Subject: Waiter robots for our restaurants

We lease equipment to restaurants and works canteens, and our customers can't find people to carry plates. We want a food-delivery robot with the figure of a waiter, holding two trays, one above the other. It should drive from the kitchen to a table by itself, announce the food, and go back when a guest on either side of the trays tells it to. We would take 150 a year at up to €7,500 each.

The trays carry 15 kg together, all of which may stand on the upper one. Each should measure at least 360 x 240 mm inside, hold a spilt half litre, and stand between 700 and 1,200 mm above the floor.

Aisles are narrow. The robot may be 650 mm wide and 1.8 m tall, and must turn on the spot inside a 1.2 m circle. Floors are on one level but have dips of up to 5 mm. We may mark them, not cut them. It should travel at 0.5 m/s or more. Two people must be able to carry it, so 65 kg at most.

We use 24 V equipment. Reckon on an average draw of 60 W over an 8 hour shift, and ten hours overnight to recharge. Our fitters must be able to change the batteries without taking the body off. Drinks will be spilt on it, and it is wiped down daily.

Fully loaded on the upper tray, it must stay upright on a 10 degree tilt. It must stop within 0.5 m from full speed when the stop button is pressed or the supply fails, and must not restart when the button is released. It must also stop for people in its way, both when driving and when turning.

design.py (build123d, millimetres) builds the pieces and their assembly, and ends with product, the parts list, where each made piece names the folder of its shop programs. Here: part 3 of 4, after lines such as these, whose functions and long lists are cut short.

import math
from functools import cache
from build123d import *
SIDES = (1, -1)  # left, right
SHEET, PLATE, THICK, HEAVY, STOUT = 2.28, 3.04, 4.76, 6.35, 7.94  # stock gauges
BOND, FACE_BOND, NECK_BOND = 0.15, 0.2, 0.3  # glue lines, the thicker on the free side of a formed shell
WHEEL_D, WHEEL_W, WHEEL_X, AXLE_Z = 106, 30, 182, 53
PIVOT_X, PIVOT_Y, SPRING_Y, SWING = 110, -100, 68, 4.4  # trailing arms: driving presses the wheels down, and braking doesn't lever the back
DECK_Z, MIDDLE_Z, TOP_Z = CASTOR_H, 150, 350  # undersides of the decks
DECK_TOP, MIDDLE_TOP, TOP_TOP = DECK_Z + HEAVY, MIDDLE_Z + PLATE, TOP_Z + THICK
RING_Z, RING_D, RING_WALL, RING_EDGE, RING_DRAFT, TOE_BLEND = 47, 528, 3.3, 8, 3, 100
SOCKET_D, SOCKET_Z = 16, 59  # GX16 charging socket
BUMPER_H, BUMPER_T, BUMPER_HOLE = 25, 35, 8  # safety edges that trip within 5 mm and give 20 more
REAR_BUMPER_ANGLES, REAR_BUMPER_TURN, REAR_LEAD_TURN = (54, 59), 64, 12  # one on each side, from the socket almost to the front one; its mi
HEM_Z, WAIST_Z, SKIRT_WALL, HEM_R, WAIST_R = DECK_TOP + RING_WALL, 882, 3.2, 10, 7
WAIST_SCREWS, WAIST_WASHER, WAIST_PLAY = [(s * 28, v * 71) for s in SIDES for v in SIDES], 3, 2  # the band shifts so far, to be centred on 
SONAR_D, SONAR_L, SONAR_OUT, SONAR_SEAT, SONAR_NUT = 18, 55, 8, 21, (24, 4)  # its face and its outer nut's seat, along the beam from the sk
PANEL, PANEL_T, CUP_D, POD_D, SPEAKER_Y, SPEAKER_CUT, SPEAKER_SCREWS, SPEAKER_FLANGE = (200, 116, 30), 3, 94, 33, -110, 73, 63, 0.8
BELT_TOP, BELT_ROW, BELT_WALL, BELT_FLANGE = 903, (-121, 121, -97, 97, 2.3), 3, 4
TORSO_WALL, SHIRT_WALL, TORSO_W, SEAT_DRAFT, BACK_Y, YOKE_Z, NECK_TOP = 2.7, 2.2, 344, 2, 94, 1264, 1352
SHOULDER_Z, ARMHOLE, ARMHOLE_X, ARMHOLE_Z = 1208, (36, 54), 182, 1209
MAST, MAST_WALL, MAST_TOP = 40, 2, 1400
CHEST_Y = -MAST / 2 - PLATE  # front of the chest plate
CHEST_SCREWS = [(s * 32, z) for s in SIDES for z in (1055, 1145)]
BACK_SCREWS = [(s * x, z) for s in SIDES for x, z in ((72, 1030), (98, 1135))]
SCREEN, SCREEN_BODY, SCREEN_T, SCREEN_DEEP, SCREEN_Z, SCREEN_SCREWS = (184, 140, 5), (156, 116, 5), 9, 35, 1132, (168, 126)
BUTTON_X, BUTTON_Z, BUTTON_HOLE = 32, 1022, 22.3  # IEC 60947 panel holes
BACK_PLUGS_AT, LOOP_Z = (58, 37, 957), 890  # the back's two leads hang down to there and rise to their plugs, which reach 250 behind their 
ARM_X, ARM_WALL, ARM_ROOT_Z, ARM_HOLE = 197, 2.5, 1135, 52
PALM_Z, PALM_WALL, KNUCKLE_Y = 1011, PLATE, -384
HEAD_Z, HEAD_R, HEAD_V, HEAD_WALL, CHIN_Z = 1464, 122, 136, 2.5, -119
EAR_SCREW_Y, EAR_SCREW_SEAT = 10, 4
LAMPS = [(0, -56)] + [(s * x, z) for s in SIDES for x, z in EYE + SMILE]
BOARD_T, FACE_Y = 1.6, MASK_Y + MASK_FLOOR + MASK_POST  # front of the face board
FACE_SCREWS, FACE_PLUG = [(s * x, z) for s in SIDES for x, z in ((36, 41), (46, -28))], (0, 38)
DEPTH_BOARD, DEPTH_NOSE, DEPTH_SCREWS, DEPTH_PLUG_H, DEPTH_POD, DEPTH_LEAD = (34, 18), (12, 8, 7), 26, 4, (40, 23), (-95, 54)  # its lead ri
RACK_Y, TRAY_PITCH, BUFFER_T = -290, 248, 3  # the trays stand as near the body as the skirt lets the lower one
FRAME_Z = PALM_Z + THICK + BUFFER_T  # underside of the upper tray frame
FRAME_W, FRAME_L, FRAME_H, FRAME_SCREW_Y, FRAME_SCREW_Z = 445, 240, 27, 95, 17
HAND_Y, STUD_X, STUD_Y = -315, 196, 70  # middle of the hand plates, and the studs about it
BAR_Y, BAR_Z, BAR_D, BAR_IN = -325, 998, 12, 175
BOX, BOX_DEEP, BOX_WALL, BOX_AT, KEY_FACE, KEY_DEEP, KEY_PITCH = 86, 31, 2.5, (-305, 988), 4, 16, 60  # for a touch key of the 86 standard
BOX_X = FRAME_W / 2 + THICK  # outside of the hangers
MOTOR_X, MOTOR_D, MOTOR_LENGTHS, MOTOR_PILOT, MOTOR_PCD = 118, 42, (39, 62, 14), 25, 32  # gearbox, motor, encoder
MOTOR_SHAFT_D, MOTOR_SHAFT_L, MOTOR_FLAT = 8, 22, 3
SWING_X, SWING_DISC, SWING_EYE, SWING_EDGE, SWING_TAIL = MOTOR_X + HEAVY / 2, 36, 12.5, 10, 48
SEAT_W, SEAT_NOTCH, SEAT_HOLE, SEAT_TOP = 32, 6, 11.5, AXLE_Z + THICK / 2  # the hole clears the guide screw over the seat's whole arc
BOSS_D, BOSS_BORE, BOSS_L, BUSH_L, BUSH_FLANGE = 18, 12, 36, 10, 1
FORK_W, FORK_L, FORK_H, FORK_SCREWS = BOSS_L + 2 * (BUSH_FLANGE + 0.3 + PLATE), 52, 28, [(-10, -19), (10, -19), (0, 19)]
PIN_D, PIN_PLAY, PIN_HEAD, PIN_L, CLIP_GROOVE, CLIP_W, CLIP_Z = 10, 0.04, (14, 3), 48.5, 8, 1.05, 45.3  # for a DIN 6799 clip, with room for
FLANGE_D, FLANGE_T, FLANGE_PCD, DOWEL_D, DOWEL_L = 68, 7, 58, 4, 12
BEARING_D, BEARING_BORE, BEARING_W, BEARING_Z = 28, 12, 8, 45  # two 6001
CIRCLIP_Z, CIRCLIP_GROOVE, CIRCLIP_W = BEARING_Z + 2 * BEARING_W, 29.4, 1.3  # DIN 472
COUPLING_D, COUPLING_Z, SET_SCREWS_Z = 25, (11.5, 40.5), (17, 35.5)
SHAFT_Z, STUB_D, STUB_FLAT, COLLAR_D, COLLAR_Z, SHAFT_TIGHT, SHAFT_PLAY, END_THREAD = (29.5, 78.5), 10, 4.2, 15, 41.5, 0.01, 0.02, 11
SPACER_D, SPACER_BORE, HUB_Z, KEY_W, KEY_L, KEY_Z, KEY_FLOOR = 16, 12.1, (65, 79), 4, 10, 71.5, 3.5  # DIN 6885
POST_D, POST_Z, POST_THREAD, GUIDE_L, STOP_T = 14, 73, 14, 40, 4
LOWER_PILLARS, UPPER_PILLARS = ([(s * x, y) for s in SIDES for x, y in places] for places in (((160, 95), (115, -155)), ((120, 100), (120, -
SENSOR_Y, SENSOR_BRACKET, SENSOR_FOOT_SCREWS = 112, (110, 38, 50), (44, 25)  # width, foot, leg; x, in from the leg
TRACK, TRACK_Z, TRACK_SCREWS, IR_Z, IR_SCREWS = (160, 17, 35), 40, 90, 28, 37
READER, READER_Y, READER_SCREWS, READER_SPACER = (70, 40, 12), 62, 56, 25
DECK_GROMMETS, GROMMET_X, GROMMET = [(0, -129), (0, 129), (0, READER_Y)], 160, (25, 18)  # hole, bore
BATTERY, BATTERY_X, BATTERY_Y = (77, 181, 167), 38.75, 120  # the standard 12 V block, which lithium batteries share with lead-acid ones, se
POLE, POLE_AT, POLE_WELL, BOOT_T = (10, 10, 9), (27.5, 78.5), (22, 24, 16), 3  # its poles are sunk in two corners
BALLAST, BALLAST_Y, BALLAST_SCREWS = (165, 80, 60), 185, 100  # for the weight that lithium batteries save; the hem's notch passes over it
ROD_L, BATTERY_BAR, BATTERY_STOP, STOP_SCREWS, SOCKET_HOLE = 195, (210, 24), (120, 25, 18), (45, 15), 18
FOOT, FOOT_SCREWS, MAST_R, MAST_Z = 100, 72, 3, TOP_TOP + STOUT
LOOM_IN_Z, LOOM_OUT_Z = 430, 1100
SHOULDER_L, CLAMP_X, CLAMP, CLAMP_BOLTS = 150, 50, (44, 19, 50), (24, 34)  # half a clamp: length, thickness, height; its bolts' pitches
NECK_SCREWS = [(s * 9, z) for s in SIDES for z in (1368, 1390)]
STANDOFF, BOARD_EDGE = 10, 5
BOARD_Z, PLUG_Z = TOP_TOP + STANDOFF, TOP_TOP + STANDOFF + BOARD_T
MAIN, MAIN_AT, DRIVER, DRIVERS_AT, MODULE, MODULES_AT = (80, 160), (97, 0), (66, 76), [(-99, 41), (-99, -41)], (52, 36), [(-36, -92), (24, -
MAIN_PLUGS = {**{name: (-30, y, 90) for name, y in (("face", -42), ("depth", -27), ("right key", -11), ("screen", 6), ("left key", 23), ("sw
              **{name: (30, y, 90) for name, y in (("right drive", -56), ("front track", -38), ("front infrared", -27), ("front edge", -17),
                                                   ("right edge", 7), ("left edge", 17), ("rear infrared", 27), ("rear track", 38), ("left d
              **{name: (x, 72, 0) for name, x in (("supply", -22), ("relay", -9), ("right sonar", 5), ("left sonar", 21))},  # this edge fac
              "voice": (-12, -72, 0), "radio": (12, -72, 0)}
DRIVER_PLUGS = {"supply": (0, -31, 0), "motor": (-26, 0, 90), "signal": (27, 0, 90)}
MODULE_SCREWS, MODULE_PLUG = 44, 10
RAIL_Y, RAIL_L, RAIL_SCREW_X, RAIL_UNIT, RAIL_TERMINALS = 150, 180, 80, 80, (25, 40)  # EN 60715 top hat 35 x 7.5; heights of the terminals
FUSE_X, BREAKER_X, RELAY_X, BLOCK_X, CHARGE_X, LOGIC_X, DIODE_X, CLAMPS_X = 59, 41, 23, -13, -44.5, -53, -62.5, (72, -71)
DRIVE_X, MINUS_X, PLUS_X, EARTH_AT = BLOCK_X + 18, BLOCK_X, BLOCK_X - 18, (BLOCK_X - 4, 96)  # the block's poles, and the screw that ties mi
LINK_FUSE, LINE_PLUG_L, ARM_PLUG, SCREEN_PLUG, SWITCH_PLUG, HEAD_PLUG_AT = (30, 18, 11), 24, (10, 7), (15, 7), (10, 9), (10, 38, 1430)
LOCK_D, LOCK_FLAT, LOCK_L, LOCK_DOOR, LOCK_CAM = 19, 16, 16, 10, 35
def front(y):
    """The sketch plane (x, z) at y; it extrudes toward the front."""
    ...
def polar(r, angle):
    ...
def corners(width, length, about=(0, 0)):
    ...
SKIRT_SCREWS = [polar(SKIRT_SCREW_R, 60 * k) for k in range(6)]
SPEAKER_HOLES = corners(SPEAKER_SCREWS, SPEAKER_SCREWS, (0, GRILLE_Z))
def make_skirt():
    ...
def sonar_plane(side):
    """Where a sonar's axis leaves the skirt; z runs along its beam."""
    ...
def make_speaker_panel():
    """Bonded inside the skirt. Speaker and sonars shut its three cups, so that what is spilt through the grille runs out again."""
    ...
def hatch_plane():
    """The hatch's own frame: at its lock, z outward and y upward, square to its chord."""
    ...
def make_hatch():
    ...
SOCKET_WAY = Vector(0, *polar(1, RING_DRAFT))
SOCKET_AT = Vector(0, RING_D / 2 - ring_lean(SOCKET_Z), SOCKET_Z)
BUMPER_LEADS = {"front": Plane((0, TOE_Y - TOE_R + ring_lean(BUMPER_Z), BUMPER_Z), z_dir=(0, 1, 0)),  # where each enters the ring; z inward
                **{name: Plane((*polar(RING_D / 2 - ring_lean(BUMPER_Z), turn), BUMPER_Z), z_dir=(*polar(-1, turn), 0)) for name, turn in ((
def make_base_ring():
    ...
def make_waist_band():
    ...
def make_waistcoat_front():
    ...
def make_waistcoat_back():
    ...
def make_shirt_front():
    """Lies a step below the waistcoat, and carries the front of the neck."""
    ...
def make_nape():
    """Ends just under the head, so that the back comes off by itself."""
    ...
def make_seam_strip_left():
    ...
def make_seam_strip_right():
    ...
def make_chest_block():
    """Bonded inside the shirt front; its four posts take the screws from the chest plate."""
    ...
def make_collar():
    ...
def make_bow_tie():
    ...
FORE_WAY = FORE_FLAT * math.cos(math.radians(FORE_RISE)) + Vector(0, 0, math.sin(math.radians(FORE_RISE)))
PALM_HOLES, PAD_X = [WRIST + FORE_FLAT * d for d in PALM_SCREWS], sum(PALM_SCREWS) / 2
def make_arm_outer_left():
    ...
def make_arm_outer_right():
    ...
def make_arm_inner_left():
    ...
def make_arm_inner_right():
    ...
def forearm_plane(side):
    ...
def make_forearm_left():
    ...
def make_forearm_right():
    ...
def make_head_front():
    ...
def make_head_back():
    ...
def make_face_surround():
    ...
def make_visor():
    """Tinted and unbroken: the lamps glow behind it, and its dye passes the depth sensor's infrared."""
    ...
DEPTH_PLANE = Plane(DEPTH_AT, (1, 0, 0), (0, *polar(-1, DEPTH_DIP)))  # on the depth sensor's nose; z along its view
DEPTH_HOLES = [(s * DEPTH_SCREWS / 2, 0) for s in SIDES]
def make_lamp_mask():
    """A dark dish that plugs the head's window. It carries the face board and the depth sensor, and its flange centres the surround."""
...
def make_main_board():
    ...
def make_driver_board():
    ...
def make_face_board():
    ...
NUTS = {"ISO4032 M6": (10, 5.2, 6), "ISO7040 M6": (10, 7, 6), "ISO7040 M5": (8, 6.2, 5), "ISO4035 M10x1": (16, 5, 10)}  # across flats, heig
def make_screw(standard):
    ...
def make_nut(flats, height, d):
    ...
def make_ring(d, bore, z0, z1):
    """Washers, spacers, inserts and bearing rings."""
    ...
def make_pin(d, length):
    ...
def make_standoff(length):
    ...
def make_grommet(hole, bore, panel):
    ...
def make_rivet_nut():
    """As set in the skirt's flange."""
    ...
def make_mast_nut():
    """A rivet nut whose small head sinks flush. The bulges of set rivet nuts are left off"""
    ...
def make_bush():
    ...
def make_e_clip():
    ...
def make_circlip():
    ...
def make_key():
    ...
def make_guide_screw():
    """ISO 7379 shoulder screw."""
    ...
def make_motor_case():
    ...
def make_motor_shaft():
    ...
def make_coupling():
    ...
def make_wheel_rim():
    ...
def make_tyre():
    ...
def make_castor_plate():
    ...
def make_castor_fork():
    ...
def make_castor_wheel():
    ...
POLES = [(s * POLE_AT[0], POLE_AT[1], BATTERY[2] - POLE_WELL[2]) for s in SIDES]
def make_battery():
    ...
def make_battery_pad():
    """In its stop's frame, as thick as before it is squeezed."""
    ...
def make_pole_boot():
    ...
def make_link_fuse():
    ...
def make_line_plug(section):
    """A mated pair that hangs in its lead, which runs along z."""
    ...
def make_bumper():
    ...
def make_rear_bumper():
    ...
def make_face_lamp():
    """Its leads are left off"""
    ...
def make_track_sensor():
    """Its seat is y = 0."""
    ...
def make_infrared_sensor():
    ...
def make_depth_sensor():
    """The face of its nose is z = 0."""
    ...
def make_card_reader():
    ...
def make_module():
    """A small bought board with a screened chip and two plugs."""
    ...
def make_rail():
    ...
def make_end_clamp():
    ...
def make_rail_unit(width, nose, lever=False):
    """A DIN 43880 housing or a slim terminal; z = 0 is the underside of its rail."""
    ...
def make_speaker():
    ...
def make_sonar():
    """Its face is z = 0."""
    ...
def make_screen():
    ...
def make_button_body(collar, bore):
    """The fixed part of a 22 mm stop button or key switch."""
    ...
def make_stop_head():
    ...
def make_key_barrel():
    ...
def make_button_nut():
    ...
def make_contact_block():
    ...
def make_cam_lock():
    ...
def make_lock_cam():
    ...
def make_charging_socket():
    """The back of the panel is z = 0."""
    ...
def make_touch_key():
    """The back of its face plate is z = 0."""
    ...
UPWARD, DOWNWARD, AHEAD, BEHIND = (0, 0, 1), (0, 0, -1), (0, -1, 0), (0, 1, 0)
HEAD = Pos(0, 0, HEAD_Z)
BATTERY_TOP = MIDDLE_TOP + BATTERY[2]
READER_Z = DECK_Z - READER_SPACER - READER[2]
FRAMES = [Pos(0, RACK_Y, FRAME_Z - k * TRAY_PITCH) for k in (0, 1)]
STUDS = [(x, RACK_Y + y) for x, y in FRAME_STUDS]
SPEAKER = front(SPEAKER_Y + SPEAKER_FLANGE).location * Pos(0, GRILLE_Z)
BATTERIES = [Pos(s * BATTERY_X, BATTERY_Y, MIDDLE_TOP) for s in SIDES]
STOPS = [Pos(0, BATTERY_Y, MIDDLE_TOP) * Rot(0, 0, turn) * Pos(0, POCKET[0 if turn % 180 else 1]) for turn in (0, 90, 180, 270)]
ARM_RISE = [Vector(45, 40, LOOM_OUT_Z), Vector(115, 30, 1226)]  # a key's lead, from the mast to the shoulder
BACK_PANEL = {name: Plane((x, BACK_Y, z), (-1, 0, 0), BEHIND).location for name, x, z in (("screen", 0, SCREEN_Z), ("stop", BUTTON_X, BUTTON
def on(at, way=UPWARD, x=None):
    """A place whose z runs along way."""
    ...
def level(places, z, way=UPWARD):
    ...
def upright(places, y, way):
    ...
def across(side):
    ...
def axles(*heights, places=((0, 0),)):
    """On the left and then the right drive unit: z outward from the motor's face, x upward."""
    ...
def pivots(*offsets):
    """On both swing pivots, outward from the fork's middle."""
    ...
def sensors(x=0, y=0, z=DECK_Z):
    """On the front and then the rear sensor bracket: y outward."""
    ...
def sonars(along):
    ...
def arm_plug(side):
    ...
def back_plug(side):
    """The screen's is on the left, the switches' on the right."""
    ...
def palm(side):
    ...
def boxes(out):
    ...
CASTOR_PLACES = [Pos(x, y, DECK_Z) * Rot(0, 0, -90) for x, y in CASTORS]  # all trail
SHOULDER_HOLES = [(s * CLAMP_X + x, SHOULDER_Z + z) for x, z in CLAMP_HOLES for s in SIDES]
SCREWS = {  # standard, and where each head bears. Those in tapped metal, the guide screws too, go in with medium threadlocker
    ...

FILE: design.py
    "Reader screw": ("ISO4762 M4x45", level(READER_HOLES, READER_Z, DOWNWARD)),
    "Pillar screw": ("ISO7380 M8x16", level(LOWER_PILLARS, DECK_Z, DOWNWARD) + level(UPPER_PILLARS, MIDDLE_Z, DOWNWARD) + level(LOWER_PILLARS, MIDDLE_TOP) + level(UPPER_PILLARS, TOP_TOP)),
    "Spring post screw": ("ISO7380 M6x12", level(SPRINGS, MIDDLE_TOP)),
    "Ballast screw": ("ISO7380 M8x16", level(BALLAST_HOLES, DECK_Z, DOWNWARD)),
    "Battery stop screw": ("ISO7380 M3x6", level(BATTERY_STOP_SCREWS, MIDDLE_TOP + SHEET)),
    "Link fuse screw": ("ISO7380 M3x16", level([LINK_AT], MIDDLE_TOP + SHEET + LINK_FUSE[2])),
    "Battery rod": (f"ROD M6x{ROD_L}", level(RODS, MIDDLE_Z - 8 + ROD_L)),
    "Board screw": ("ISO7045 M3x6", level(STANDOFFS, PLUG_Z)),
    "Rail screw": ("ISO7380 M4x6", level(RAIL_SCREWS, TOP_TOP + 1)),
    "Earth screw": ("ISO7380 M4x6", level([EARTH_AT], TOP_TOP)),
    "Mast screw": ("ISO7380 M8x12", level(corners(FOOT_SCREWS, FOOT_SCREWS), TOP_Z, DOWNWARD)),
    "Speaker screw": ("TAPPING 2.9x9.5", upright(SPEAKER_HOLES, SPEAKER_Y + SPEAKER_FLANGE, BEHIND)),
    "Skirt screw": ("ISO7380 M6x30", level(SKIRT_SCREWS, DECK_Z, DOWNWARD)),
    "Waist screw": ("ISO7380 M6x25", level(WAIST_SCREWS, WAIST_Z + BELT_FLANGE + WAIST_WASHER)),
    "Back post screw": ("ISO7380 M4x10", upright(BACK_SCREWS, CHEST_Y, AHEAD) + upright(BACK_SCREWS, BACK_Y, BEHIND)),
    "Chest screw": ("ISO7380 M4x10", upright(CHEST_SCREWS, -MAST / 2, BEHIND)),
    "Shoulder bolt": ("ISO4762 M6x50", upright(SHOULDER_HOLES, MAST / 2, BEHIND)),  # four at 7 N m grip each arm with 90 N m; the fifth is only snug
    "Screen screw": ("ISO7045 M3x8", upright(corners(*SCREEN_SCREWS, (0, SCREEN_Z)), BACK_Y - TORSO_WALL, AHEAD)),
    "Neck screw": ("ISO7380 M4x16", upright(NECK_SCREWS, -MAST / 2 - THICK, AHEAD)),
    "Face board screw": ("TAPPING 2.9x6.5", [HEAD * p for p in upright(FACE_SCREWS, FACE_Y + BOARD_T, BEHIND)]),

    "Depth sensor screw": ("TAPPING 2.9x6.5", [HEAD * DEPTH_PLANE.location * p for p in level(DEPTH_HOLES, -DEPTH_NOSE[2] - BOARD_T, DOWNWARD)]),
    "Ear screw": ("ISO4762 M4x12", [HEAD * ear_plane(s).location * Pos(v * EAR_SCREW_Y, 0, EAR_SCREW_SEAT) for s in SIDES for v in SIDES]),
    "Palm screw": ("ISO10642 M5x16", level([(s * p.X, p.Y) for s in SIDES for p in PALM_HOLES], PALM_Z + THICK)),
    "Hanger screw": ("ISO7380 M4x10", [on((s * BOX_X, RACK_Y + y, FRAME_Z + z), across(s)) for s in SIDES for y, z in HANGER_SCREWS]),
    "Touch key screw": ("ISO10642 M4x40", [on((s * (BOX_X + BOX_DEEP + KEY_FACE), y, z), across(s)) for s in SIDES for y, z in KEY_SCREWS]),
}


def screws(name):
    standard, places = SCREWS[name]
    return [place * make_screw(standard) for place in places]


# Cables. A cable of several cores is drawn as one, into the middle of its plug; plugs, lugs and cable ties are left off

CORES = (("red", -1.25), ("black", 1.25))  # a pair, and its pins in a plug


def cable(d, colour, points, body="frame", carried=0):
    """Straight runs whose corners are rounded to 3.5 diameters; the first `carried` of its points move with body."""
    points = [Vector(p) for p in points]
    ways = [(b - a).normalized() for a, b in zip(points, points[1:])]
    through = [(points[0], ways[0])]
    for p, u, v in zip(points[1:], ways, ways[1:]):
        half = math.radians(u.get_angle(v)) / 2
        leg = 3.5 * d * math.tan(half)
        through += [(p - u * leg, u), *[(p + (v - u).normalized() * leg * math.tan(half / 2), (u + v).normalized())] * (half > 0.5), (p + v * leg, v)]
    through.append((points[-1], ways[-1]))
    return {"d": d, "finish": f"{colour} rubber", "through": [[body if k < carried else "frame", [round(v, 2) for v in p], [round(v, 3) for v in way]] for k, (p, way) in enumerate(through)]}


def plug(name, lane, board=MAIN_AT, plugs=MAIN_PLUGS):
    """Down from a lane, so high over the boards, into a plug."""
    x, y = board[0] + plugs[name][0], board[1] + plugs[name][1]
    return [(x, y, PLUG_Z + lane), (x, y, PLUG_Z)]


def terminal(x, way, row, out=16):
    """Into a rail unit's front (-1) or back (1), from so far outside."""
    return [(x, RAIL_Y + way * (RAIL_UNIT / 2 + d), TOP_TOP + RAIL_TERMINALS[row]) for d in (out, 0)]


def power_cables():
    y, z, inner, outer = BATTERY_Y + POLE_AT[1] + POLE[1] / 2, BATTERY_TOP - POLE_WELL[2] + POLE[2] / 2, BATTERY_X - POLE_AT[0], BATTERY_X + POLE_AT[0]
    (low, high), fuse_z = (TOP_TOP + h for h in RAIL_TERMINALS), MIDDLE_TOP + SHEET + LINK_FUSE[2] / 2

    def lead(colour, x, row, out, *rest):
        """One core of 1.5 mm2 from the front of a rail unit."""
        return cable(2.5, colour, [*terminal(x, -1, row, out)[::-1], *rest])

    def pin(offset, lane, *board):
        return [(a + offset, b, c) for a, b, c in plug("supply", lane - PLUG_Z, *board)]

    def to_socket(s, y):
        tag, x = SOCKET_AT - SOCKET_WAY * (RING_WALL + 12) + (3 * s, 0, 0), -GROMMET_X - 5
        return [(-152, y, high), (x, 1.4 * s, 250), (x, 1.4 * s, 122), (1.3 * s - 4, 132, 122), (1.3 * s - 4, 132, 52), (1.3 * s, 160, 52), tag - SOCKET_WAY * 20, tag]

    links = ((FUSE_X, BREAKER_X, -1, 0), (BREAKER_X, PLUS_X, 1, 0), (BREAKER_X, RELAY_X, 1, 1), (RELAY_X, DRIVE_X, -1, 0),
             (PLUS_X, LOGIC_X, 1, 1), (CHARGE_X + 18, CHARGE_X, -1, 0), (CHARGE_X, DIODE_X, 1, 0))
    face = RAIL_Y - RAIL_UNIT / 2
    return [*(cable(3.6, "red", [(s * inner, y, z), *((s * x, LINK_AT[1], h) for x, h in ((inner, z), (34, z - 25), (34, fuse_z), (LINK_FUSE[0] / 2, fuse_z)))]) for s in SIDES),
            *(cable(3.6, colour, [(s * outer, y, z), (s * outer, face + RAIL_UNIT + 35, z), *terminal(x, 1, row, 35)]) for s, colour, x, row in ((1, "red", FUSE_X, 0), (-1, "black", MINUS_X, 1))),
            *(cable(2.5, "red", terminal(a, way, row)[::-1] + terminal(b, way, row)) for a, b, way, row in links),
            lead("black", EARTH_AT[0], 0, face - EARTH_AT[1], (*EARTH_AT, TOP_TOP + 2.2)),
            *(lead(colour, x + 6 * k, 1, out + 3 * k, (-64, face - out - 3 * k, high), *pin(offset, high, at, DRIVER_PLUGS))
              for k, at in enumerate(DRIVERS_AT) for colour, x, out, offset in (("black", MINUS_X, 22, 2), ("red", DRIVE_X - 3, 28, -2))),
            *(lead(colour, x, 0, out, (50, face - out, low), *pin(offset, low)) for colour, x, out, offset in (("red", LOGIC_X, 30, -4), ("black", MINUS_X + 4, 27, 0), ("yellow", DIODE_X, 33, 4))),
            cable(3, "grey", [*terminal(RELAY_X, -1, 1)[::-1], (MAIN_AT[0] + MAIN_PLUGS["relay"][0], face - 16, high), *plug("relay", high - PLUG_Z)]),
            lead("red", DIODE_X, 1, 14, *to_socket(1, face - 14)), lead("black", MINUS_X - 6, 1, 18, *to_socket(-1, face - 18))]


def drive_cables():
    outlet, cables = MOTOR_X - sum(MOTOR_LENGTHS[:2]) - 6, []
    for s, side, at in zip(SIDES, ("left", "right"), DRIVERS_AT):
        x = -GROMMET_X + 2
        cables += [cable(4.5, "black", [(s * outlet, 0, AXLE_Z + MOTOR_D / 2), (s * outlet, 0, 110), (s * outlet - 12, s * 48, 133), (-80, s * 30, 133), (x, s * 4.5, 133), (x, s * 4.5, 220),
                                        (x, at[1], 320), (x, at[1], PLUG_Z + 32), *plug("motor", 32, at, DRIVER_PLUGS)], f"{side} swing", 2),
                   cable(4, "grey", plug(f"{side} drive", 44)[::-1] + plug("signal", 44, at, DRIVER_PLUGS))]
    return cables


def sensor_cables():
    """Leads of 24 V are black and those of 5 V grey; each wears a sleeve with its socket's name."""
    def up(name, start, turn):
        """Through the middle deck's grommet, in the lane at that angle."""
        (lane, down), (x, y) = plug(name, 32), polar(6.5, turn)
        return cable(3.5, "black" if "track" in name else "grey",
                     [*start, (*start[-1][:2], 130), (GROMMET_X + x, y, 130), (GROMMET_X + x, y, 220), (GROMMET_X, lane[1], 320), (GROMMET_X, *lane[1:]), lane, down])

    cables = [up("cards", [(0, READER_Y, READER_Z + READER[2])], 180)]
    for name, x, y, turn in (("front", -4, -132, 225), ("left", 5, 127, 0), ("right", -4.5, 127, 135)):
        lead = BUMPER_LEADS[name]
        cables.append(up(f"{name} edge", [lead.offset(-BOND).origin, lead.offset(30).origin, (x, math.copysign(165, y), 55), (x, y, 55)], turn))
    for v, end in zip((-1, 1), ("front", "rear")):
        cables += [up(f"{end} track", [(68, v * SENSOR_Y, 48), (68, v * 132, 48), (4, v * 132, 48)], v * 45), up(f"{end} infrared", [(0, v * 124.5, IR_Z + 6.5)], v * 90)]
    for s, side, lane in zip(SIDES, ("left", "right"), (115, 100)):
        tail, bend = (sonar_plane(s).offset(SONAR_OUT - SONAR_L - out).origin for out in (0, 30))
        cables.append(cable(3.5, "black", [tail, bend, (bend.X, bend.Y, 560), (100, bend.Y, PLUG_Z + lane), *plug(f"{side} sonar", lane)]))
    for (x, y), name, lane in zip(MODULES_AT, ("voice", "radio"), (38, 30)):
        cables.append(cable(3, "grey", [*plug(name, lane)[::-1], *((x + MODULE_PLUG, y + MODULE_PLUG + 2, PLUG_Z + z) for z in (lane, 7))]))
    x, y, tags = MODULES_AT[0][0] - MODULE_PLUG, MODULES_AT[0][1] - MODULE_PLUG - 2, (SPEAKER * Pos(0, -33, -21)).position
    return cables + [cable(1.6, colour, [(x + pin, y, PLUG_Z + 7), (x + pin, y, 560), (3 * pin, tags.Y, 620), tags + (3 * pin, 0, 0)]) for colour, pin in CORES]


def mast_cables():
    def up(name, x, y, rest, d=3, colour="grey", pin=0):
        """Through both grommets of the mast in the lane x, y."""
        rise = [(a, b + pin, c) for a, b, c in plug(name, LOOM_IN_Z + x - PLUG_Z)[::-1]]
        return cable(d, colour, [*rise, (36, y, LOOM_IN_Z + x), (x, y, LOOM_IN_Z + x), (x, y, LOOM_OUT_Z - y), *rest])

    def ends(place):
        """Of a pair of in-line plugs."""
        return [(place * Pos(0, 0, v * LINE_PLUG_L / 2)).position for v in (-1, 1)]

    def loop(name, s, d):
        """Down behind the mast and up to the plugs of the back."""
        low = ends(back_plug(s))[0]
        return up(name, s * 2.5, 4.5, [(s * 2.5, low.Y, LOOM_OUT_Z - 4.5), (s * 2.5, low.Y, LOOP_Z), (low.X, low.Y, LOOP_Z), low], d, "black")

    def switch_leads(s):
        """The pair that is screwed to a switch on the bench."""
        top = [(s * x, block_y, BUTTON_Z + z) for x, z in ((16, -42), (16, 34), (BUTTON_X, 34), (BUTTON_X, 19))]
        bottom = [(s * BUTTON_X, block_y, BUTTON_Z + z) for z in (-37, -19)]
        pins = [ends(back_plug(-1))[1] + (s * 1.5, v * 1.5, 0) for v in SIDES]
        return [cable(1.6, "red" if s > 0 else "brown", [pin, (pin.X, pin.Y, rest[0][2]), *rest]) for pin, rest in zip(pins, (top, bottom))]

    def depth_leads():
        (low, high), (y, z) = ends(Pos(HEAD_PLUG_AT)), DEPTH_LEAD
        socket = DEPTH_PLANE.offset(-DEPTH_NOSE[2] - BOARD_T - DEPTH_PLUG_H).origin + (0, 0, HEAD_Z)
        turn = socket + DEPTH_PLANE.z_dir * ((y - socket.Y) / DEPTH_PLANE.z_dir.Y)
        return [up("depth", 2.5, -4.5, [(2.5, low.Y, LOOM_OUT_Z + 4.5), (low.X, low.Y, low.Z - 30), low]), cable(3, "grey", [high, (high.X, high.Y, HEAD_Z + z), (0, y, HEAD_Z + z), turn, socket])]

    def key_leads(name, s):
        """From the main board to the plugs at the shoulder, and from there through arm and support bar."""
        arm = [ARM_RISE[1], (140, 0, 1226), (ARM_X + 22, 0, 1226), (ARM_X + 22, -8, 1140), (ARM_X + 22, -8, 915), (211, -60, 900), (198, -120, 922),
               (186, -200, 953), (175, -265, 979), (169, -300, 993), (162, BAR_Y, BAR_Z), (BOX_X + BOX_DEEP - KEY_DEEP, BAR_Y, BAR_Z)]
        low, high = ends(arm_plug(s))
        return [up(name, s * 2.5, 0, [(s * 2.5, 40, LOOM_OUT_Z), (s * ARM_RISE[0].X, 40, LOOM_OUT_Z), low]), cable(3, "grey", [high, *((s * x, y, z) for x, y, z in arm)])]

    face_z, block_y, screen_plug = HEAD_Z + FACE_PLUG[1], BACK_Y - 39, ends(back_plug(1))[1]
    return [*(up("face", pin - 2.5, -4.5, [(pin - 2.5, 38, LOOM_OUT_Z + 4.5), (pin, 38, face_z), (pin, FACE_Y + BOARD_T, face_z)], 1.6, colour, pin) for colour, pin in CORES),
            loop("screen", 1, 3), cable(3, "black", [screen_plug, *((screen_plug.X, y, LOOM_OUT_Z) for y in (screen_plug.Y, BACK_Y - SCREEN_DEEP))]),
            loop("switches", -1, 4), *switch_leads(1), *switch_leads(-1), *depth_leads(), *key_leads("left key", 1), *key_leads("right key", -1)]


# The product's lists

def copies(name, *numbers):
    return [f"{name}-{n}" for n in numbers or range(1, len(SCREWS[name][1]) + 1 if name in SCREWS else 2)]


def first(name, count, after=0):
    return copies(name, *range(after + 1, after + count + 1))


def put(names, way=UPWARD, travel=40):
    return {"put": names if isinstance(names, list) else [names], "from": list(way), "travel": travel}


def start(name):
    return {"put": [name]}


def made(folder, material, finish, **more):
    return {"folder": folder, "material": material, "finish": finish, **more}


def bought(name, material, finish, grams, **more):
    return {"bought": name, "material": material, "finish": finish, "grams": grams, **more}


def thread(d, pitch, a, b, male=False):
    return {"male": male, "d": d, "pitch": pitch, "from": list(a), "to": list(b)}


def drive_unit(n, side):
    """The steps that build the left (1) or right (2) drive unit."""
    out, back = across(side), across(-side)
    return [
        {"group": f"spindle {n}", "steps": [
            start(f"Wheel shaft-{n}"), *(put(copies("Bearing inner ring", k) + copies("Bearing outer ring", k), out) for k in (2 * n - 1, 2 * n)),
            put(f"Bearing housing-{n}", back, 80), put(f"Circlip-{n}", out)]},
        {"group": f"drive {n}", "steps": [
            start(f"Swing plate-{n}"), put(f"Pivot boss-{n}", out), put(f"Spring seat-{n}", BEHIND), put(f"Pivot bush-{2 * n - 1}", out), put(f"Pivot bush-{2 * n}", back),
            put(first("Dowel", 2, 2 * n - 2), out), put([f"Gear motor-{n}", f"Gear motor shaft-{n}"], back), put(first("Motor screw", 4, 4 * n - 4), out),
            put(f"Coupling-{n}", out), put(f"Coupling set screw-{2 * n - 1}"), put(f"@spindle {n}", out, 50), put(first("Housing screw", 4, 4 * n - 4), out, 80), put(f"Coupling set screw-{2 * n}"),
            put(f"Wheel spacer-{n}", out), put(f"Wheel key-{n}"), put([f"Wheel rim-{n}", f"Tyre-{n}"], out), put(f"Wheel washer-{n}", out), put(f"Wheel screw-{n}", out),
            put(f"Pivot fork-{n}"), put(f"Pivot pin-{n}", out, 60), put(f"Pin clip-{n}", DOWNWARD)]}]


def arm_unit(n, side, hand):
    """The key's lead is threaded through the saddles, small plug first, and taped along the tube before the shells go on."""
    return {"group": f"{hand} arm", "steps": [
        start(f"Arm tube {hand}-1"), put(f"Palm bracket-{n}", (side * FORE_WAY.X, FORE_WAY.Y, FORE_WAY.Z), 50),
        put(f"Arm outer {hand}-1", across(side), 60), put(f"Arm inner {hand}-1", across(-side), 220),
        put(f"Forearm {hand}-1", (side * FORE_WAY.X, FORE_WAY.Y, FORE_WAY.Z), 380), put(f"Palm pad-{n}"), put(f"Hand plate {hand}-1"), put(first("Palm screw", 2, 2 * n - 2))]}


def hanger_unit(n, side):
    """The key's lead hangs out of the wrist. The support bar slides over it, and it is plugged into the key last."""
    out = across(side)
    return [{"group": f"hanger {n}", "steps": [start(f"Hanger-{n}"), put(f"Support bar-{n}", across(-side)), put(f"Support bar nut-{n}", out)]},
            put(f"@hanger {n}", out, 70), put(first("Hanger screw", 2, 4 * n - 4), out),
            put(f"Side box-{n}", out), put(f"Touch key-{n}", out), put(first("Touch key screw", 2, 2 * n - 2), out, 50)]


if __name__ == "__main__":
    plate, boss, seat, fork, pin, housing, shaft, spacer = (make_swing_plate(), make_pivot_boss(), make_spring_seat(), make_pivot_fork(), make_pivot_pin(), make_bearing_housing(),
                                                            make_wheel_shaft(), make_wheel_spacer())
    motor, motor_shaft, coupling, rim, tyre, key, circlip, e_clip = make_motor_case(), make_motor_shaft(), make_coupling(), make_wheel_rim(), make_tyre(), make_key(), make_circlip(), make_e_clip()
    spring, spring_post, guide, low_pillar, high_pillar, back_post = make_spring(), make_spring_post(), make_guide_screw(), make_lower_pillar(), make_upper_pillar(), make_back_post()
    bracket, track, infrared, battery, battery_stop, driver, sonar = (make_sensor_bracket(), make_track_sensor(), make_infrared_sensor(), make_battery(), make_battery_stop(),
                                                                      make_driver_board(), make_sonar())
    palm_bracket, ear, frame, tray, hanger, bar, box, touch_key = (make_palm_bracket(), make_ear_cap(), make_tray_frame(), make_tray(), make_hanger(), make_support_bar(),
                                                                   make_side_box(), make_touch_key())
    boot, foam, plugs, lamp, clamp, rear_bumper = make_pole_boot(), make_battery_pad(), make_line_plug(ARM_PLUG), make_face_lamp(), make_shoulder_clamp(), make_rear_bumper()
    palm_pad, hatch, socket = make_palm_pad(), hatch_plane().location, on(SOCKET_AT - SOCKET_WAY * (RING_WALL + 0.17), SOCKET_WAY, (1, 0, 0))
    assembly = Compound(children=[
        Pos(0, 0, DECK_Z) * make_bottom_deck(),  # Bottom deck-1
        *[on((s * SWING_X - HEAVY / 2, 0, AXLE_Z), (1, 0, 0), BEHIND) * plate for s in SIDES],  # Swing plate
        *[p * boss for p in pivots(-BOSS_L / 2)],  # Pivot boss
        *[p * seat for p in level(SPRINGS, SEAT_TOP - THICK)],  # Spring seat
        *[p * Rot(turn, 0, 0) * Pos(0, 0, BOSS_L / 2) * make_bush() for p in pivots(0) for turn in (0, 180)],  # Pivot bush
        *[Pos(s * PIVOT_X, PIVOT_Y, DECK_Z) * fork for s in SIDES],  # Pivot fork
        *[p * Rot(180, 0, 0) * pin for p in pivots(FORK_W / 2)],  # Pivot pin
        *[p * Rot(180, 0, 0) * e_clip for p in pivots(FORK_W / 2 - CLIP_Z - 0.02)],  # Pin clip
        *[p * motor for p in axles(0)],  # Gear motor
        *[p * motor_shaft for p in axles(0)],  # Gear motor shaft
        *[p * coupling for p in axles(0)],  # Coupling
        *[p * make_pin(DOWEL_D, DOWEL_L) for p in axles(0, places=[(0, s * FLANGE_PCD / 2) for s in SIDES])],  # Dowel
        *[p * housing for p in axles(0)],  # Bearing housing
        *[p * shaft for p in axles(0)],  # Wheel shaft
        *[p * make_ring(17.1, BEARING_BORE, 0, BEARING_W) for p in axles(BEARING_Z, BEARING_Z + BEARING_W)],  # Bearing inner ring
        *[p * make_ring(BEARING_D, 17.5, 0, BEARING_W) for p in axles(BEARING_Z, BEARING_Z + BEARING_W)],  # Bearing outer ring
        *[p * circlip for p in axles(CIRCLIP_Z + 0.02)],  # Circlip
        *[p * spacer for p in axles(CIRCLIP_Z)],  # Wheel spacer
        *[Pos(s * (MOTOR_X + KEY_Z), 0, AXLE_Z + KEY_FLOOR) * key for s in SIDES],  # Wheel key
        *[p * rim for p in axles(0)],  # Wheel rim
        *[p * tyre for p in axles(0)],  # Tyre
        *[p * make_ring(16, 4.3, 0, 1.5) for p in axles(HUB_Z[1])],  # Wheel washer
        *[p * spring for p in level(SPRINGS, SEAT_TOP)],  # Spring
        *[p * spring_post for p in level(SPRINGS, POST_Z)],  # Spring post
        *[p * guide for p in level(SPRINGS, POST_Z, DOWNWARD)],  # Guide screw
        *[p * make_ring(POST_D, 7.7, 0, STOP_T) for z in (POST_Z - STOP_T, POST_Z - GUIDE_L) for p in level(SPRINGS, z)],  # Rubber stop
        *[p * make_castor_plate() for p in CASTOR_SEATS],  # Castor plate
        *[p * make_castor_fork() for p in CASTOR_PLACES],  # Castor fork
        *[p * make_castor_wheel() for p in CASTOR_PLACES],  # Castor wheel
        *[p * bracket for p in sensors()],  # Sensor bracket
        *[p * track for p in sensors(z=TRACK_Z)],  # Track sensor
        *[p * Rot(-90, 0, 0) * infrared for p in sensors(0, THICK, IR_Z)],  # Infrared sensor
        Pos(0, READER_Y, READER_Z) * make_card_reader(),  # Card reader-1
        *[p * make_ring(8, 4.3, 0, READER_SPACER) for p in level(READER_HOLES, DECK_Z - READER_SPACER)],  # Reader spacer
        *[p * make_grommet(*GROMMET, HEAVY) for p in level(DECK_GROMMETS, DECK_TOP)],  # Bottom grommet
        *[p * low_pillar for p in level(LOWER_PILLARS, DECK_TOP)],  # Lower pillar
        Pos(0, BALLAST_Y, DECK_TOP) * make_ballast(),  # Ballast-1
        Pos(0, 0, MIDDLE_Z) * make_middle_deck(),  # Middle deck-1
        *[Pos(s * GROMMET_X, 0, MIDDLE_TOP) * make_grommet(*GROMMET, PLATE) for s in SIDES],  # Middle grommet
        *[p * high_pillar for p in level(UPPER_PILLARS, MIDDLE_TOP)],  # Upper pillar
        *[p * battery for p in BATTERIES],  # Battery
        *[p * Pos(pole) * boot for p in BATTERIES for pole in POLES],  # Pole boot
        Pos(*LINK_AT, MIDDLE_TOP + SHEET) * make_link_fuse(),  # Link fuse-1
        *[p * battery_stop for p in STOPS],  # Battery stop
        *[p * foam for p in STOPS],  # Battery pad
        Pos(0, BATTERY_Y, BATTERY_TOP) * make_battery_bar(),  # Battery bar-1
        *[p * make_nut(*NUTS["ISO4032 M6"]) for p in level(RODS, MIDDLE_TOP + SHEET) + level(RODS, MIDDLE_Z, DOWNWARD)],  # Rod nut
        *[p * make_nut(*NUTS["ISO7040 M6"]) for p in level(RODS, BATTERY_TOP + THICK)],  # Battery nut
        Pos(0, 0, TOP_Z) * make_top_deck(),  # Top deck-1
        *[p * make_standoff(STANDOFF) for p in level(STANDOFFS, TOP_TOP)],  # Standoff
        Pos(*MAIN_AT, BOARD_Z) * make_main_board(),  # Main board-1
        *[Pos(*at, BOARD_Z) * driver for at in DRIVERS_AT],  # Driver board
        Pos(*MODULES_AT[0], BOARD_Z) * make_module(),  # Voice module-1
        Pos(*MODULES_AT[1], BOARD_Z) * make_module(),  # Radio module-1
        Pos(0, RAIL_Y, TOP_TOP) * make_rail(),  # Rail-1
        Pos(FUSE_X, RAIL_Y, TOP_TOP) * make_rail_unit(17.5, 64),  # Fuse-1
        Pos(BREAKER_X, RAIL_Y, TOP_TOP) * make_rail_unit(17.5, 72, lever=True),  # Circuit breaker-1
        Pos(RELAY_X, RAIL_Y, TOP_TOP) * make_rail_unit(17.5, 68),  # Relay-1
        Pos(BLOCK_X, RAIL_Y, TOP_TOP) * make_rail_unit(54, 54),  # Terminal block-1
        Pos(CHARGE_X, RAIL_Y, TOP_TOP) * make_rail_unit(8, 60),  # Charge fuse-1
        Pos(LOGIC_X, RAIL_Y, TOP_TOP) * make_rail_unit(8, 60),  # Logic fuse-1
        Pos(DIODE_X, RAIL_Y, TOP_TOP) * make_rail_unit(8, 54),  # Charge diode-1
        *[Pos(x, RAIL_Y, TOP_TOP) * make_end_clamp() for x in CLAMPS_X],  # End clamp
        Pos(0, 0, TOP_TOP) * make_mast_foot(),  # Mast foot-1
        make_mast(),  # Mast-1
        *[p * make_mast_nut() for p in upright(NECK_SCREWS, -MAST / 2, AHEAD)],  # Mast rivet nut
        front(-MAST / 2).location * make_chest_plate(),  # Chest plate-1
        front(-MAST / 2).location * Pos(0, SHOULDER_Z) * make_shoulder_bar(),  # Shoulder bar-1
        *[Pos(s * CLAMP_X, 0, SHOULDER_Z) * Rot(turn, 0, 0) * clamp for turn in (180, 0) for s in SIDES],  # Shoulder clamp
        *[p * make_grommet(*GROMMET, MAST_WALL) for p in (on((MAST / 2, 0, LOOM_IN_Z), (1, 0, 0)), on((0, MAST / 2, LOOM_OUT_Z), BEHIND))],  # Mast grommet
        make_speaker_panel(),  # Speaker panel-1
        SPEAKER * make_speaker(),  # Speaker-1
        *[p * sonar for p in sonars(SONAR_OUT)],  # Ultrasonic sensor
        *[p * make_nut(*SONAR_NUT, SONAR_D) for p in sonars(-SONAR_SEAT) + sonars(-SONAR_SEAT - PANEL_T - SONAR_NUT[1])],  # Sensor nut
        make_base_ring(),  # Base ring-1
        make_bumper(),  # Bumper-1
        *[Rot(0, 0, 180 - s * REAR_BUMPER_TURN) * rear_bumper for s in SIDES],  # Rear bumper
        *[p * make_ring(12, 6.4, 0, 1.6) for p in level(SKIRT_SCREWS, DECK_TOP)],  # Skirt washer
        socket * make_charging_socket(),  # Charging socket-1
        on(SOCKET_AT + SOCKET_WAY * 0.1, SOCKET_WAY, (1, 0, 0)) * make_nut(18, 2, SOCKET_D),  # Socket nut-1
        make_skirt(),  # Skirt-1
        *[p * make_rivet_nut() for p in level(SKIRT_SCREWS, HEM_Z, DOWNWARD) + level(WAIST_SCREWS, WAIST_Z)],  # Rivet nut
        hatch * make_hatch(),  # Hatch-1
        hatch * make_cam_lock(),  # Cam lock-1
        hatch * Pos(0, 0, -LOCK_DOOR - 3) * make_nut(22, 3, LOCK_D),  # Lock nut-1
        hatch * make_lock_cam(),  # Lock cam-1
        make_waist_band(),  # Waist band-1
        *[p * make_ring(17, 6.4, 0, WAIST_WASHER) for p in level(WAIST_SCREWS, WAIST_Z + BELT_FLANGE)],  # Waist washer
        *[p * back_post for p in upright(BACK_SCREWS, -MAST / 2, BEHIND)],  # Back post
        make_waistcoat_front(),  # Waistcoat front-1
        make_shirt_front(),  # Shirt front-1
        make_seam_strip_left(),  # Seam strip left-1
        make_seam_strip_right(),  # Seam strip right-1
        make_chest_block(),  # Chest block-1
        *[p * make_ring(5, 4, -8, 0) for p in upright(CHEST_SCREWS, CHEST_Y, BEHIND)],  # Chest insert
        make_waistcoat_back(),  # Waistcoat back-1
        make_nape(),  # Nape-1
        BACK_PANEL["screen"] * make_screen(),  # Touch screen-1
        BACK_PANEL["stop"] * make_button_body(11, 18.3),  # Stop button body-1
        BACK_PANEL["stop"] * make_stop_head(),  # Stop button head-1
        BACK_PANEL["stop"] * make_button_nut(),  # Stop button nut-1
        BACK_PANEL["stop"] * make_contact_block(),  # Stop button contacts-1
        BACK_PANEL["key"] * make_button_body(9, 19.3),  # Key switch body-1
        BACK_PANEL["key"] * make_key_barrel(),  # Key switch barrel-1
        BACK_PANEL["key"] * make_button_nut(),  # Key switch nut-1
        BACK_PANEL["key"] * make_contact_block(),  # Key switch contacts-1
        back_plug(1) * make_line_plug(SCREEN_PLUG),  # Screen plug-1
        back_plug(-1) * make_line_plug(SWITCH_PLUG),  # Switch plug-1
        make_bow_tie(),  # Bow tie-1

        make_collar(),  # Collar-1
        make_arm_tube_left(),  # Arm tube left-1
        make_arm_tube_right(),  # Arm tube right-1
        *[palm(s) * palm_bracket for s in SIDES],  # Palm bracket
        *[palm(s) * Pos(PAD_X, 0, STOUT / 2) * palm_pad for s in SIDES],  # Palm pad
        *[arm_plug(s) * plugs for s in SIDES],  # Arm plug
        make_arm_outer_left(),  # Arm outer left-1
        make_arm_inner_left(),  # Arm inner left-1
        make_arm_outer_right(),  # Arm outer right-1
        make_arm_inner_right(),  # Arm inner right-1
        forearm_plane(1).location * make_forearm_left(),  # Forearm left-1
        forearm_plane(-1).location * make_forearm_right(),  # Forearm right-1
        Pos(0, HAND_Y, PALM_Z) * make_hand_plate_left(),  # Hand plate left-1
        Pos(0, HAND_Y, PALM_Z) * make_hand_plate_right(),  # Hand plate right-1
        HEAD * make_head_frame(),  # Head frame-1
        HEAD * front(FACE_Y + BOARD_T).location * make_face_board(),  # Face board-1
        *[HEAD * p * lamp for p in upright(LAMPS, FACE_Y, AHEAD)],  # Face lamp
        HEAD * make_lamp_mask(),  # Lamp mask-1
        HEAD * DEPTH_PLANE.location * make_depth_sensor(),  # Depth sensor-1
        Pos(HEAD_PLUG_AT) * plugs,  # Head plug-1
        HEAD * make_head_front(),  # Head front-1
        HEAD * make_face_surround(),  # Face surround-1
        HEAD * make_visor(),  # Visor-1
        HEAD * make_head_back(),  # Head back-1
        *[HEAD * ear_plane(s).location * ear for s in SIDES],  # Ear cap
        *[p * frame for p in FRAMES],  # Tray frame
        *[p * make_pin(5, 20) for p in level(STUDS, FRAME_Z + THICK, DOWNWARD)],  # Frame stud
        *[p * make_ring(20, 5, 0, BUFFER_T) for p in level(STUDS, PALM_Z + THICK)],  # Tray buffer
        *[p * make_nut(*NUTS["ISO7040 M5"]) for p in level(STUDS, PALM_Z, DOWNWARD)],  # Stud nut
        *[on((s * (BOX_X - THICK / 2) - THICK / 2, RACK_Y, FRAME_Z), (1, 0, 0), BEHIND) * hanger for s in SIDES],  # Hanger
        *[on((s * FRAME_W / 2, BAR_Y, BAR_Z), across(s)) * bar for s in SIDES],  # Support bar
        *[on((s * BOX_X, BAR_Y, BAR_Z), across(s)) * make_nut(*NUTS["ISO4035 M10x1"]) for s in SIDES],  # Support bar nut
        *[p * box for p in boxes(0)],  # Side box
        *[p * touch_key for p in boxes(BOX_DEEP)],  # Touch key
        *[p * Pos(0, 0, THICK) * tray for p in FRAMES],  # Tray
        *screws("Motor screw"),  # Motor screw
        *screws("Housing screw"),  # Housing screw
        *screws("Coupling set screw"),  # Coupling set screw
        *screws("Wheel screw"),  # Wheel screw
        *screws("Fork screw"),  # Fork screw
        *screws("Castor screw"),  # Castor screw
        *screws("Sensor bracket screw"),  # Sensor bracket screw
        *screws("Track sensor screw"),  # Track sensor screw
        *screws("Infrared sensor screw"),  # Infrared sensor screw
        *screws("Reader screw"),  # Reader screw
        *screws("Pillar screw"),  # Pillar screw
        *screws("Spring post screw"),  # Spring post screw
        *screws("Ballast screw"),  # Ballast screw
        *screws("Battery stop screw"),  # Battery stop screw
        *screws("Link fuse screw"),  # Link fuse screw
        *screws("Battery rod"),  # Battery rod
        *screws("Board screw"),  # Board screw
        *screws("Rail screw"),  # Rail screw
        *screws("Earth screw"),  # Earth screw
        *screws("Mast screw"),  # Mast screw
        *screws("Speaker screw"),  # Speaker screw
        *screws("Skirt screw"),  # Skirt screw
        *screws("Waist screw"),  # Waist screw
        *screws("Back post screw"),  # Back post screw
        *screws("Chest screw"),  # Chest screw
        *screws("Shoulder bolt"),  # Shoulder bolt
        *screws("Screen screw"),  # Screen screw
        *screws("Neck screw"),  # Neck screw
        *screws("Face board screw"),  # Face board screw
        *screws("Depth sensor screw"),  # Depth sensor screw
        *screws("Ear screw"),  # Ear screw
        *screws("Palm screw"),  # Palm screw
        *screws("Hanger screw"),  # Hanger screw
        *screws("Touch key screw"),  # Touch key screw
    ])

    STEEL, BLACK, WHITE, BLUE = "mild steel S235", "black paint", "#f4f4f2 paint", "#1488dc paint"
    MOTOR = "DC planetary gear motor 42 mm, 24 V 25 W, 27:1, 110 rpm, 1.98 N m, with Hall encoder"
    WHEEL, CASTOR = "dished drive wheel 106 x 30, polyurethane on aluminium, bore 12 H7 with keyway", "swivel castor, top plate 60 x 60, 50 x 20 rubber, 40 kg"
    STOP, KEY = "latching emergency stop switch, 22 mm, mushroom 40, 1 NC, 10 A", "on-off key switch, 22 mm, 1 NO, 10 A"
    LOCK, SOCKET = "cam lock 19 x 16, cam 35, keyed alike", "GX16 charging socket, 2 pins, 7 A"
    SONAR = "sealed ultrasonic sensor M18 x 1, 24 V, 0.2 to 2 m, beam 30 deg, trigger input and 5 V pulse output, with two nuts"
    BUTTON_THREAD, BUTTON_NUT = [thread(22, 1.5, (0, 0, -0.5), (0, 0, -13), True)], [thread(22, 1.5, (0, 0, -TORSO_WALL), (0, 0, -TORSO_WALL - 6))]
    DRIVES, ROLLERS = [(1, 1, "left"), (2, -1, "right")], range(1, len(CASTORS) + 1)
    ON_RAIL = [f"{name}-1" for name in ("Terminal block", "Relay", "Circuit breaker", "Fuse", "Charge fuse", "Logic fuse", "Charge diode")] + first("End clamp", 2)

    def grommet(hole, bore, panel):
        return bought(f"rubber cable grommet {hole} x {bore}, groove {panel}", "rubber", "black rubber", 3, flexible=True)

    product = {
        "name": "Waitress robot",
        "yearly": 150,
        "pieces": {
            **{name: made(name.lower().replace(" ", "_"), material, finish) for names, material, finish in (
                (["Bottom deck", "Middle deck", "Top deck", "Pivot boss", "Spring seat", "Pivot fork", "Battery stop", "Battery bar", "Mast", "Mast foot", "Chest plate",
                  "Shoulder bar", "Arm tube left", "Arm tube right", "Ballast"], STEEL, BLACK),
                (["Palm pad"], STEEL, "zinc steel"),
                (["Swing plate", "Palm bracket"], "structural steel S355", BLACK),
                (["Lower pillar", "Spring post", "Wheel spacer"], "free-cutting steel 11SMnPb30", "zinc steel"),
                (["Pivot pin", "Wheel shaft", "Support bar"], "stainless steel 303", "stainless steel"),
                (["Bearing housing", "Back post", "Upper pillar", "Shoulder clamp"], "aluminium 6061-T6", "aluminium"),
                (["Sensor bracket", "Head frame", "Hand plate left", "Hand plate right", "Tray frame", "Hanger"], "aluminium 5052-H32", "aluminium"),
                (["Spring"], "spring steel", "zinc steel"),
                (["Main board", "Driver board", "Face board"], "FR4", "green plastic"),
                (["Skirt"], "PA6", WHITE),
                (["Base ring", "Shirt front", "Nape", "Face surround", "Tray"], "ABS", "#f4f4f2 plastic"),
                (["Waistcoat front", "Waistcoat back", "Head front", "Head back"], "ABS", BLUE),
                (["Hatch", "Arm outer left", "Arm inner left", "Arm outer right", "Arm inner right", "Forearm left", "Forearm right", "Ear cap", "Side box"], "PA12", WHITE),
                (["Chest block", "Seam strip left", "Seam strip right", "Speaker panel"], "PA12", "white plastic"),
                (["Waist band"], "PA12", BLUE),
                (["Bow tie", "Collar"], "PA12", "#c81414 paint"),
                (["Visor"], "acrylic", "#2c30b4 clear"),
                (["Lamp mask"], "PA12", "#16144a paint")) for name in names},
            **{name: {"bought": standard} for name, (standard, _) in SCREWS.items()},
            **{name: {"bought": standard} for name, standard in {
                "Bearing inner ring": "BEARING 6001", "Bearing outer ring": "BEARING 6001", "Dowel": f"ISO2338 {DOWEL_D}x{DOWEL_L}", "Pin clip": "DIN6799 8", "Rod nut": "ISO4032 M6", "Skirt washer": "ISO7089 M6",
                "Battery nut": "ISO7040 M6", "Stud nut": "ISO7040 M5", "Support bar nut": "ISO4035 M10x1", "Frame stud": "STUD M5x20", "Chest insert": "INSERT M4x8"}.items()},
            "Gear motor": bought(MOTOR, "steel", "zinc steel", 637, threads=[thread(4, 0.7, (x, y, 0), (x, y, -8)) for x, y in MOTOR_SCREWS]),
            "Gear motor shaft": bought(MOTOR, "steel", "bright steel", 13),
            "Coupling": bought("jaw coupling 25 x 29, bores 8 and 10, 5 N m", "aluminium", "aluminium", 32,
                               threads=[thread(4, 0.7, (d / 2, 0, z), (COUPLING_D / 2, 0, z)) for d, z in zip((MOTOR_SHAFT_D, STUB_D), SET_SCREWS_Z)]),
            "Pivot bush": bought("flanged plain bush 10 x 12 x 10, flange 18, plastic", "filled pa6 with solid lubricant", "dark grey plastic", 0.7),
            "Circlip": bought("bore circlip DIN 472 28 x 1.2, groove 29.4 x 1.3", "spring steel", "blackened spring steel", 1.8),
            "Wheel key": bought("parallel key DIN6885 A 4 x 4 x 10, steel C45", "steel C45", "bright steel", 1.2),
            "Wheel rim": bought(WHEEL, "aluminium", "aluminium", 150),
            "Tyre": bought(WHEEL, "polyurethane rubber", "dark grey rubber", 75),
            "Wheel washer": bought("penny washer M4, 16 x 1.5, zinc steel", "mild steel", "zinc steel", 2.2),
            "Guide screw": bought("shoulder screw 8 x 40, M6, ISO 7379, 12.9", "alloy steel 12.9", "blackened steel", 23, threads=[thread(6, 1, (0, 0, 0), (0, 0, -11), True)]),
            "Rubber stop": bought("rubber washer 7.7 x 14 x 4", "rubber", "black rubber", 0.5),
            "Tray buffer": bought("rubber washer 5 x 20 x 3", "rubber", "black rubber", 1.1),
            "Castor plate": bought(CASTOR, "zinc steel", "zinc steel", 86),
            "Castor fork": bought(CASTOR, "zinc steel", "zinc steel", 93),
            "Castor wheel": bought(CASTOR, "rubber", "dark grey rubber", 33),
            "Track sensor": bought("magnetic guide sensor, 16 points, 24 V, 0 to 5 V output", "ABS", "black plastic", 120),
            "Infrared sensor": bought("infrared distance sensor 5 V, 100 to 800 mm", "ABS", "black plastic", 4),
            "Card reader": bought("RFID card reader 125 kHz, 5 V, serial", "ABS", "dark grey plastic", 35),
            "Reader spacer": bought("nylon spacer M4 x 25, outside 8", "PA6", "white plastic", 1),
            "Bottom grommet": grommet(*GROMMET, 6.4),
            "Middle grommet": grommet(*GROMMET, 3),
            "Mast grommet": grommet(*GROMMET, 2),
            "Battery": bought("lithium iron phosphate battery 12.8 V 25 Ah, 181 x 77 x 167, with protection circuit that allows two in series", "ABS", "dark grey plastic", 2900),
            "Pole boot": bought("rubber boot for a battery's pole", "rubber", "black rubber", 2),
            "Battery pad": bought("self-adhesive foam strip 12 x 3, cut to 110", "EPDM foam", "black rubber", 0.6),
            "Link fuse": bought("screw-down holder with leads and blade fuse, 32 V 20 A", "PA6", "black plastic", 10),
            "Face lamp": bought("LED 8 mm, blue, diffused, 3 V 20 mA", "epoxy", "#5ab4ff plastic", 0.6),
            "Arm plug": bought("pair of keyed in-line plugs, 3 pins, JST SM", "PA6", "black plastic", 2),
            "Head plug": bought("pair of keyed in-line plugs, 3 pins, JST SM", "PA6", "black plastic", 2),
            "Screen plug": bought("pair of keyed in-line plugs, 5 pins, JST SM", "PA6", "black plastic", 3),
            "Switch plug": bought("pair of keyed, latching in-line plugs, 4 pins, Micro-Fit 3.0, 5 A", "PA6", "black plastic", 3),
            **{name: bought(f"self-adhesive safety edge {BUMPER_H} x {BUMPER_T} x {length}, 8k2 end resistor, 400 ohm at most when pressed, with end caps and lead", "EPDM rubber", "#f4f4f2 rubber", grams)
               for name, length, grams in (("Bumper", 465, 200), ("Rear bumper", 545, 235))},
            "Depth sensor": bought("time-of-flight depth sensor, 8 x 8 zones over 60 x 60 deg, to 3.5 m, 940 nm, 5 V 0.5 W, serial", "FR4", "grey plastic", 4),
            "Waist washer": bought("heavy washer DIN 7349 M6, 17 x 3, zinc steel", "mild steel", "zinc steel", 4.6),
            "Standoff": bought(f"brass board spacer M3 x {STANDOFF} with a stud of 6, hexagon 5.5", "brass", "brass", 2.2,
                               threads=[thread(3, 0.5, (0, 0, 0), (0, 0, -6), True), thread(3, 0.5, (0, 0, STANDOFF), (0, 0, STANDOFF - 6))]),
            "Voice module": bought("MP3 voice module 5 V with 5 W amplifier, serial", "FR4", "blue plastic", 12),
            "Radio module": bought("2.4 GHz radio module 5 V, serial", "FR4", "blue plastic", 10),
            "Rail": bought(f"top-hat rail EN 60715, 35 x 7.5 x {RAIL_L}", "zinc steel", "zinc steel", 58),
            "Fuse": bought("rail fuse holder with 10 x 38 fuse, 15 A", "PA6", "light grey plastic", 65),
            "Circuit breaker": bought("DC circuit breaker 10 A, one pole, for rail", "PA6", "light grey plastic", 110),
            "Relay": bought("rail relay, coil 24 V 0.5 W, 16 A", "PA6", "light grey plastic", 60),
            "Terminal block": bought("rail distribution terminal block, 3 poles, 24 A", "PA6", "grey plastic", 110),
            "Charge fuse": bought("rail fuse terminal with 5 x 20 fuse, 5 A", "PA6", "grey plastic", 20),
            "Logic fuse": bought("rail fuse terminal with 5 x 20 fuse, 3.15 A", "PA6", "grey plastic", 20),
            "Charge diode": bought("rail diode terminal, Schottky, 60 V 5 A", "PA6", "grey plastic", 22),
            "End clamp": bought("rail end clamp, 8 wide", "PA6", "grey plastic", 9),
            "Mast rivet nut": bought("blind rivet nut M4, small countersunk head, sheet 0.5-3, steel", "zinc steel", "zinc steel", 1.2, threads=[thread(4, 0.7, (0, 0, -5), (0, 0, -11.5))]),
            "Speaker": bought("3 inch splash-proof speaker, 8 ohm, 10 W, square frame with gasket", "zinc steel", "black", 178),
            "Ultrasonic sensor": bought(SONAR, "PBT", "#f4f4f2 plastic", 25, threads=[thread(SONAR_D, 1, (0, 0, -1), (0, 0, 1 - SONAR_L), True)]),
            "Sensor nut": bought(SONAR, "PBT", "#f4f4f2 plastic", 1.5, threads=[thread(SONAR_D, 1, (0, 0, 0), (0, 0, 4))]),
            "Charging socket": bought(SOCKET, "zinc alloy, nickel plated", "nickel", 12, threads=[thread(SOCKET_D, 1, (0, 0, 0), (0, 0, 11.5), True)]),
            "Socket nut": bought(SOCKET, "brass, nickel plated", "nickel", 1.4, threads=[thread(SOCKET_D, 1, (0, 0, 0), (0, 0, 2))]),
            "Rivet nut": bought("blind rivet nut M6, flat head, sheet 3-5.5, steel", "zinc steel", "zinc steel", 4.7, threads=[thread(6, 1, (0, 0, -10), (0, 0, -16.5))]),
            "Cam lock": bought(LOCK, "zinc die-cast", "chrome", 32, threads=[thread(LOCK_D, 1, (0, 0, 0), (0, 0, -LOCK_L), True)]),
            "Lock nut": bought(LOCK, "zinc steel", "zinc steel", 3.2, threads=[thread(LOCK_D, 1, (0, 0, 0), (0, 0, 3))]),
            "Lock cam": bought(LOCK, "zinc steel", "zinc steel", 11),
            "Touch screen": bought("7 inch serial touch screen panel, 24 V 5 W", "ABS", "black glass", 480, threads=[thread(3, 0.5, (x, y, 0), (x, y, 7)) for x, y in corners(*SCREEN_SCREWS)]),
            "Stop button body": bought(STOP, "PA6", "yellow plastic", 14, threads=BUTTON_THREAD),
            "Stop button head": bought(STOP, "PA6", "red plastic", 14),
            "Stop button nut": bought(STOP, "PA6", "grey plastic", 4, threads=BUTTON_NUT),
            "Stop button contacts": bought(STOP, "PA6", "grey plastic", 17),
            "Key switch body": bought(KEY, "PA6", "black plastic", 12, threads=BUTTON_THREAD),
            "Key switch barrel": bought(KEY, "zinc alloy", "chrome", 24),
            "Key switch nut": bought(KEY, "PA6", "grey plastic", 4, threads=BUTTON_NUT),
            "Key switch contacts": bought(KEY, "PA6", "grey plastic", 20),
            "Touch key": bought("touch key 86 x 86, anodised face, lit, 5 V", "aluminium", "black paint", 110),
        },
        "bodies": {
            "frame": ["Bottom deck-1"],
            **{f"{hand} swing": [*(f"{name}-{n}" for name in ("Swing plate", "Pivot boss", "Spring seat", "Gear motor", "Bearing housing", "Circlip")),
                                 *(c for name in ("Pivot bush", "Dowel", "Bearing outer ring") for c in first(name, 2, 2 * n - 2)),
                                 *(c for name in ("Motor screw", "Housing screw") for c in first(name, 4, 4 * n - 4))] for n, _, hand in DRIVES},
            **{f"{hand} wheel": [*(f"{name}-{n}" for name in ("Wheel shaft", "Gear motor shaft", "Coupling", "Wheel spacer", "Wheel key", "Wheel rim", "Tyre", "Wheel washer", "Wheel screw")),
                                 *(c for name in ("Bearing inner ring", "Coupling set screw") for c in first(name, 2, 2 * n - 2))] for n, _, hand in DRIVES},
            **{f"castor {part} {n}": [f"Castor {part}-{n}"] for n in ROLLERS for part in ("fork", "wheel")},
            "stop button": ["Stop button head-1"],
            "key": ["Key switch barrel-1"],
        },
        "joins": [
            # MIG fillet welds
            *([f"Swing plate-{n}", f"{name}-{n}", "weld"] for n in (1, 2) for name in ("Pivot boss", "Spring seat")),
            *(["Mast-1", f"{name}-1", "weld"] for name in ("Mast foot", "Chest plate", "Shoulder bar")),
            *([f"Arm tube {hand}-1", f"Palm bracket-{n}", "weld"] for n, _, hand in DRIVES),
            *([f"{a}-{k}", f"{b}-{(k + 1) // 2}", "press"] for k in range(1, 5) for a, b in (("Pivot bush", "Pivot boss"), ("Dowel", "Swing plate"), ("Bearing inner ring", "Wheel shaft"))),
            *([c, "Chest block-1", "press"] for c in first("Chest insert", 4)),  # set with heat
            *([c, "Tray frame-1", "press"] for c in first("Frame stud", 4)),
            *([f"Pole boot-{k}", f"Battery-{(k + 1) // 2}", "press"] for k in range(1, 5)),
            *([c, "Skirt-1", "crimp"] for c in first("Rivet nut", 10)),
            *([c, "Mast-1", "crimp"] for c in first("Mast rivet nut", 4)),
            *([f"{name}-{n}", f"{seat}-{n}", "snap"] for n in (1, 2) for name, seat in (("Circlip", "Bearing housing"), ("Pin clip", "Pivot pin"))),
            *([c, f"{panel}-1", "snap"] for name, count, panel in (("Bottom grommet", 3, "Bottom deck"), ("Middle grommet", 2, "Middle deck"), ("Mast grommet", 2, "Mast")) for c in first(name, count)),
            *([c, "Rail-1", "snap"] for c in ON_RAIL),
            *([f"Arm tube {hand}-1", f"Shoulder clamp-{k}", "clamp"] for n, _, hand in DRIVES for k in (n, n + 2)),
            *([c, "Face board-1", "solder"] for c in first("Face lamp", len(LAMPS))),
            # two-part acrylic adhesive
            *([f"{a}-1", f"{b}-1", "glue"] for a, b in (("Shirt front", "Waistcoat front"), ("Chest block", "Shirt front"), ("Nape", "Waistcoat back"), ("Face surround", "Head front"), ("Lamp mask", "Head front"),
                                                        ("Visor", "Lamp mask"), ("Bow tie", "Shirt front"), ("Collar", "Nape"), ("Speaker panel", "Skirt"))),
            *([f"{a} {hand}-1", f"{b} {hand}-1", "glue"] for _, _, hand in DRIVES for a, b in (("Arm outer", "Arm inner"), ("Arm outer", "Arm tube"), ("Forearm", "Arm tube"), ("Forearm", "Arm inner"))),
            *([f"Seam strip {hand}-1", "Waistcoat front-1", "glue"] for _, _, hand in DRIVES),
            *([f"Rubber stop-{n}", f"Spring post-{n}", "glue"] for n in (1, 2)),
            # by their own tape
            *([c, "Base ring-1", "glue"] for c in ("Bumper-1", *first("Rear bumper", 2))), *([f"Battery pad-{k}", f"Battery stop-{k}", "glue"] for k in range(1, 5)),
            *([f"Tray-{n}", f"Tray frame-{n}", "rests"] for n in (1, 2)),
        ],
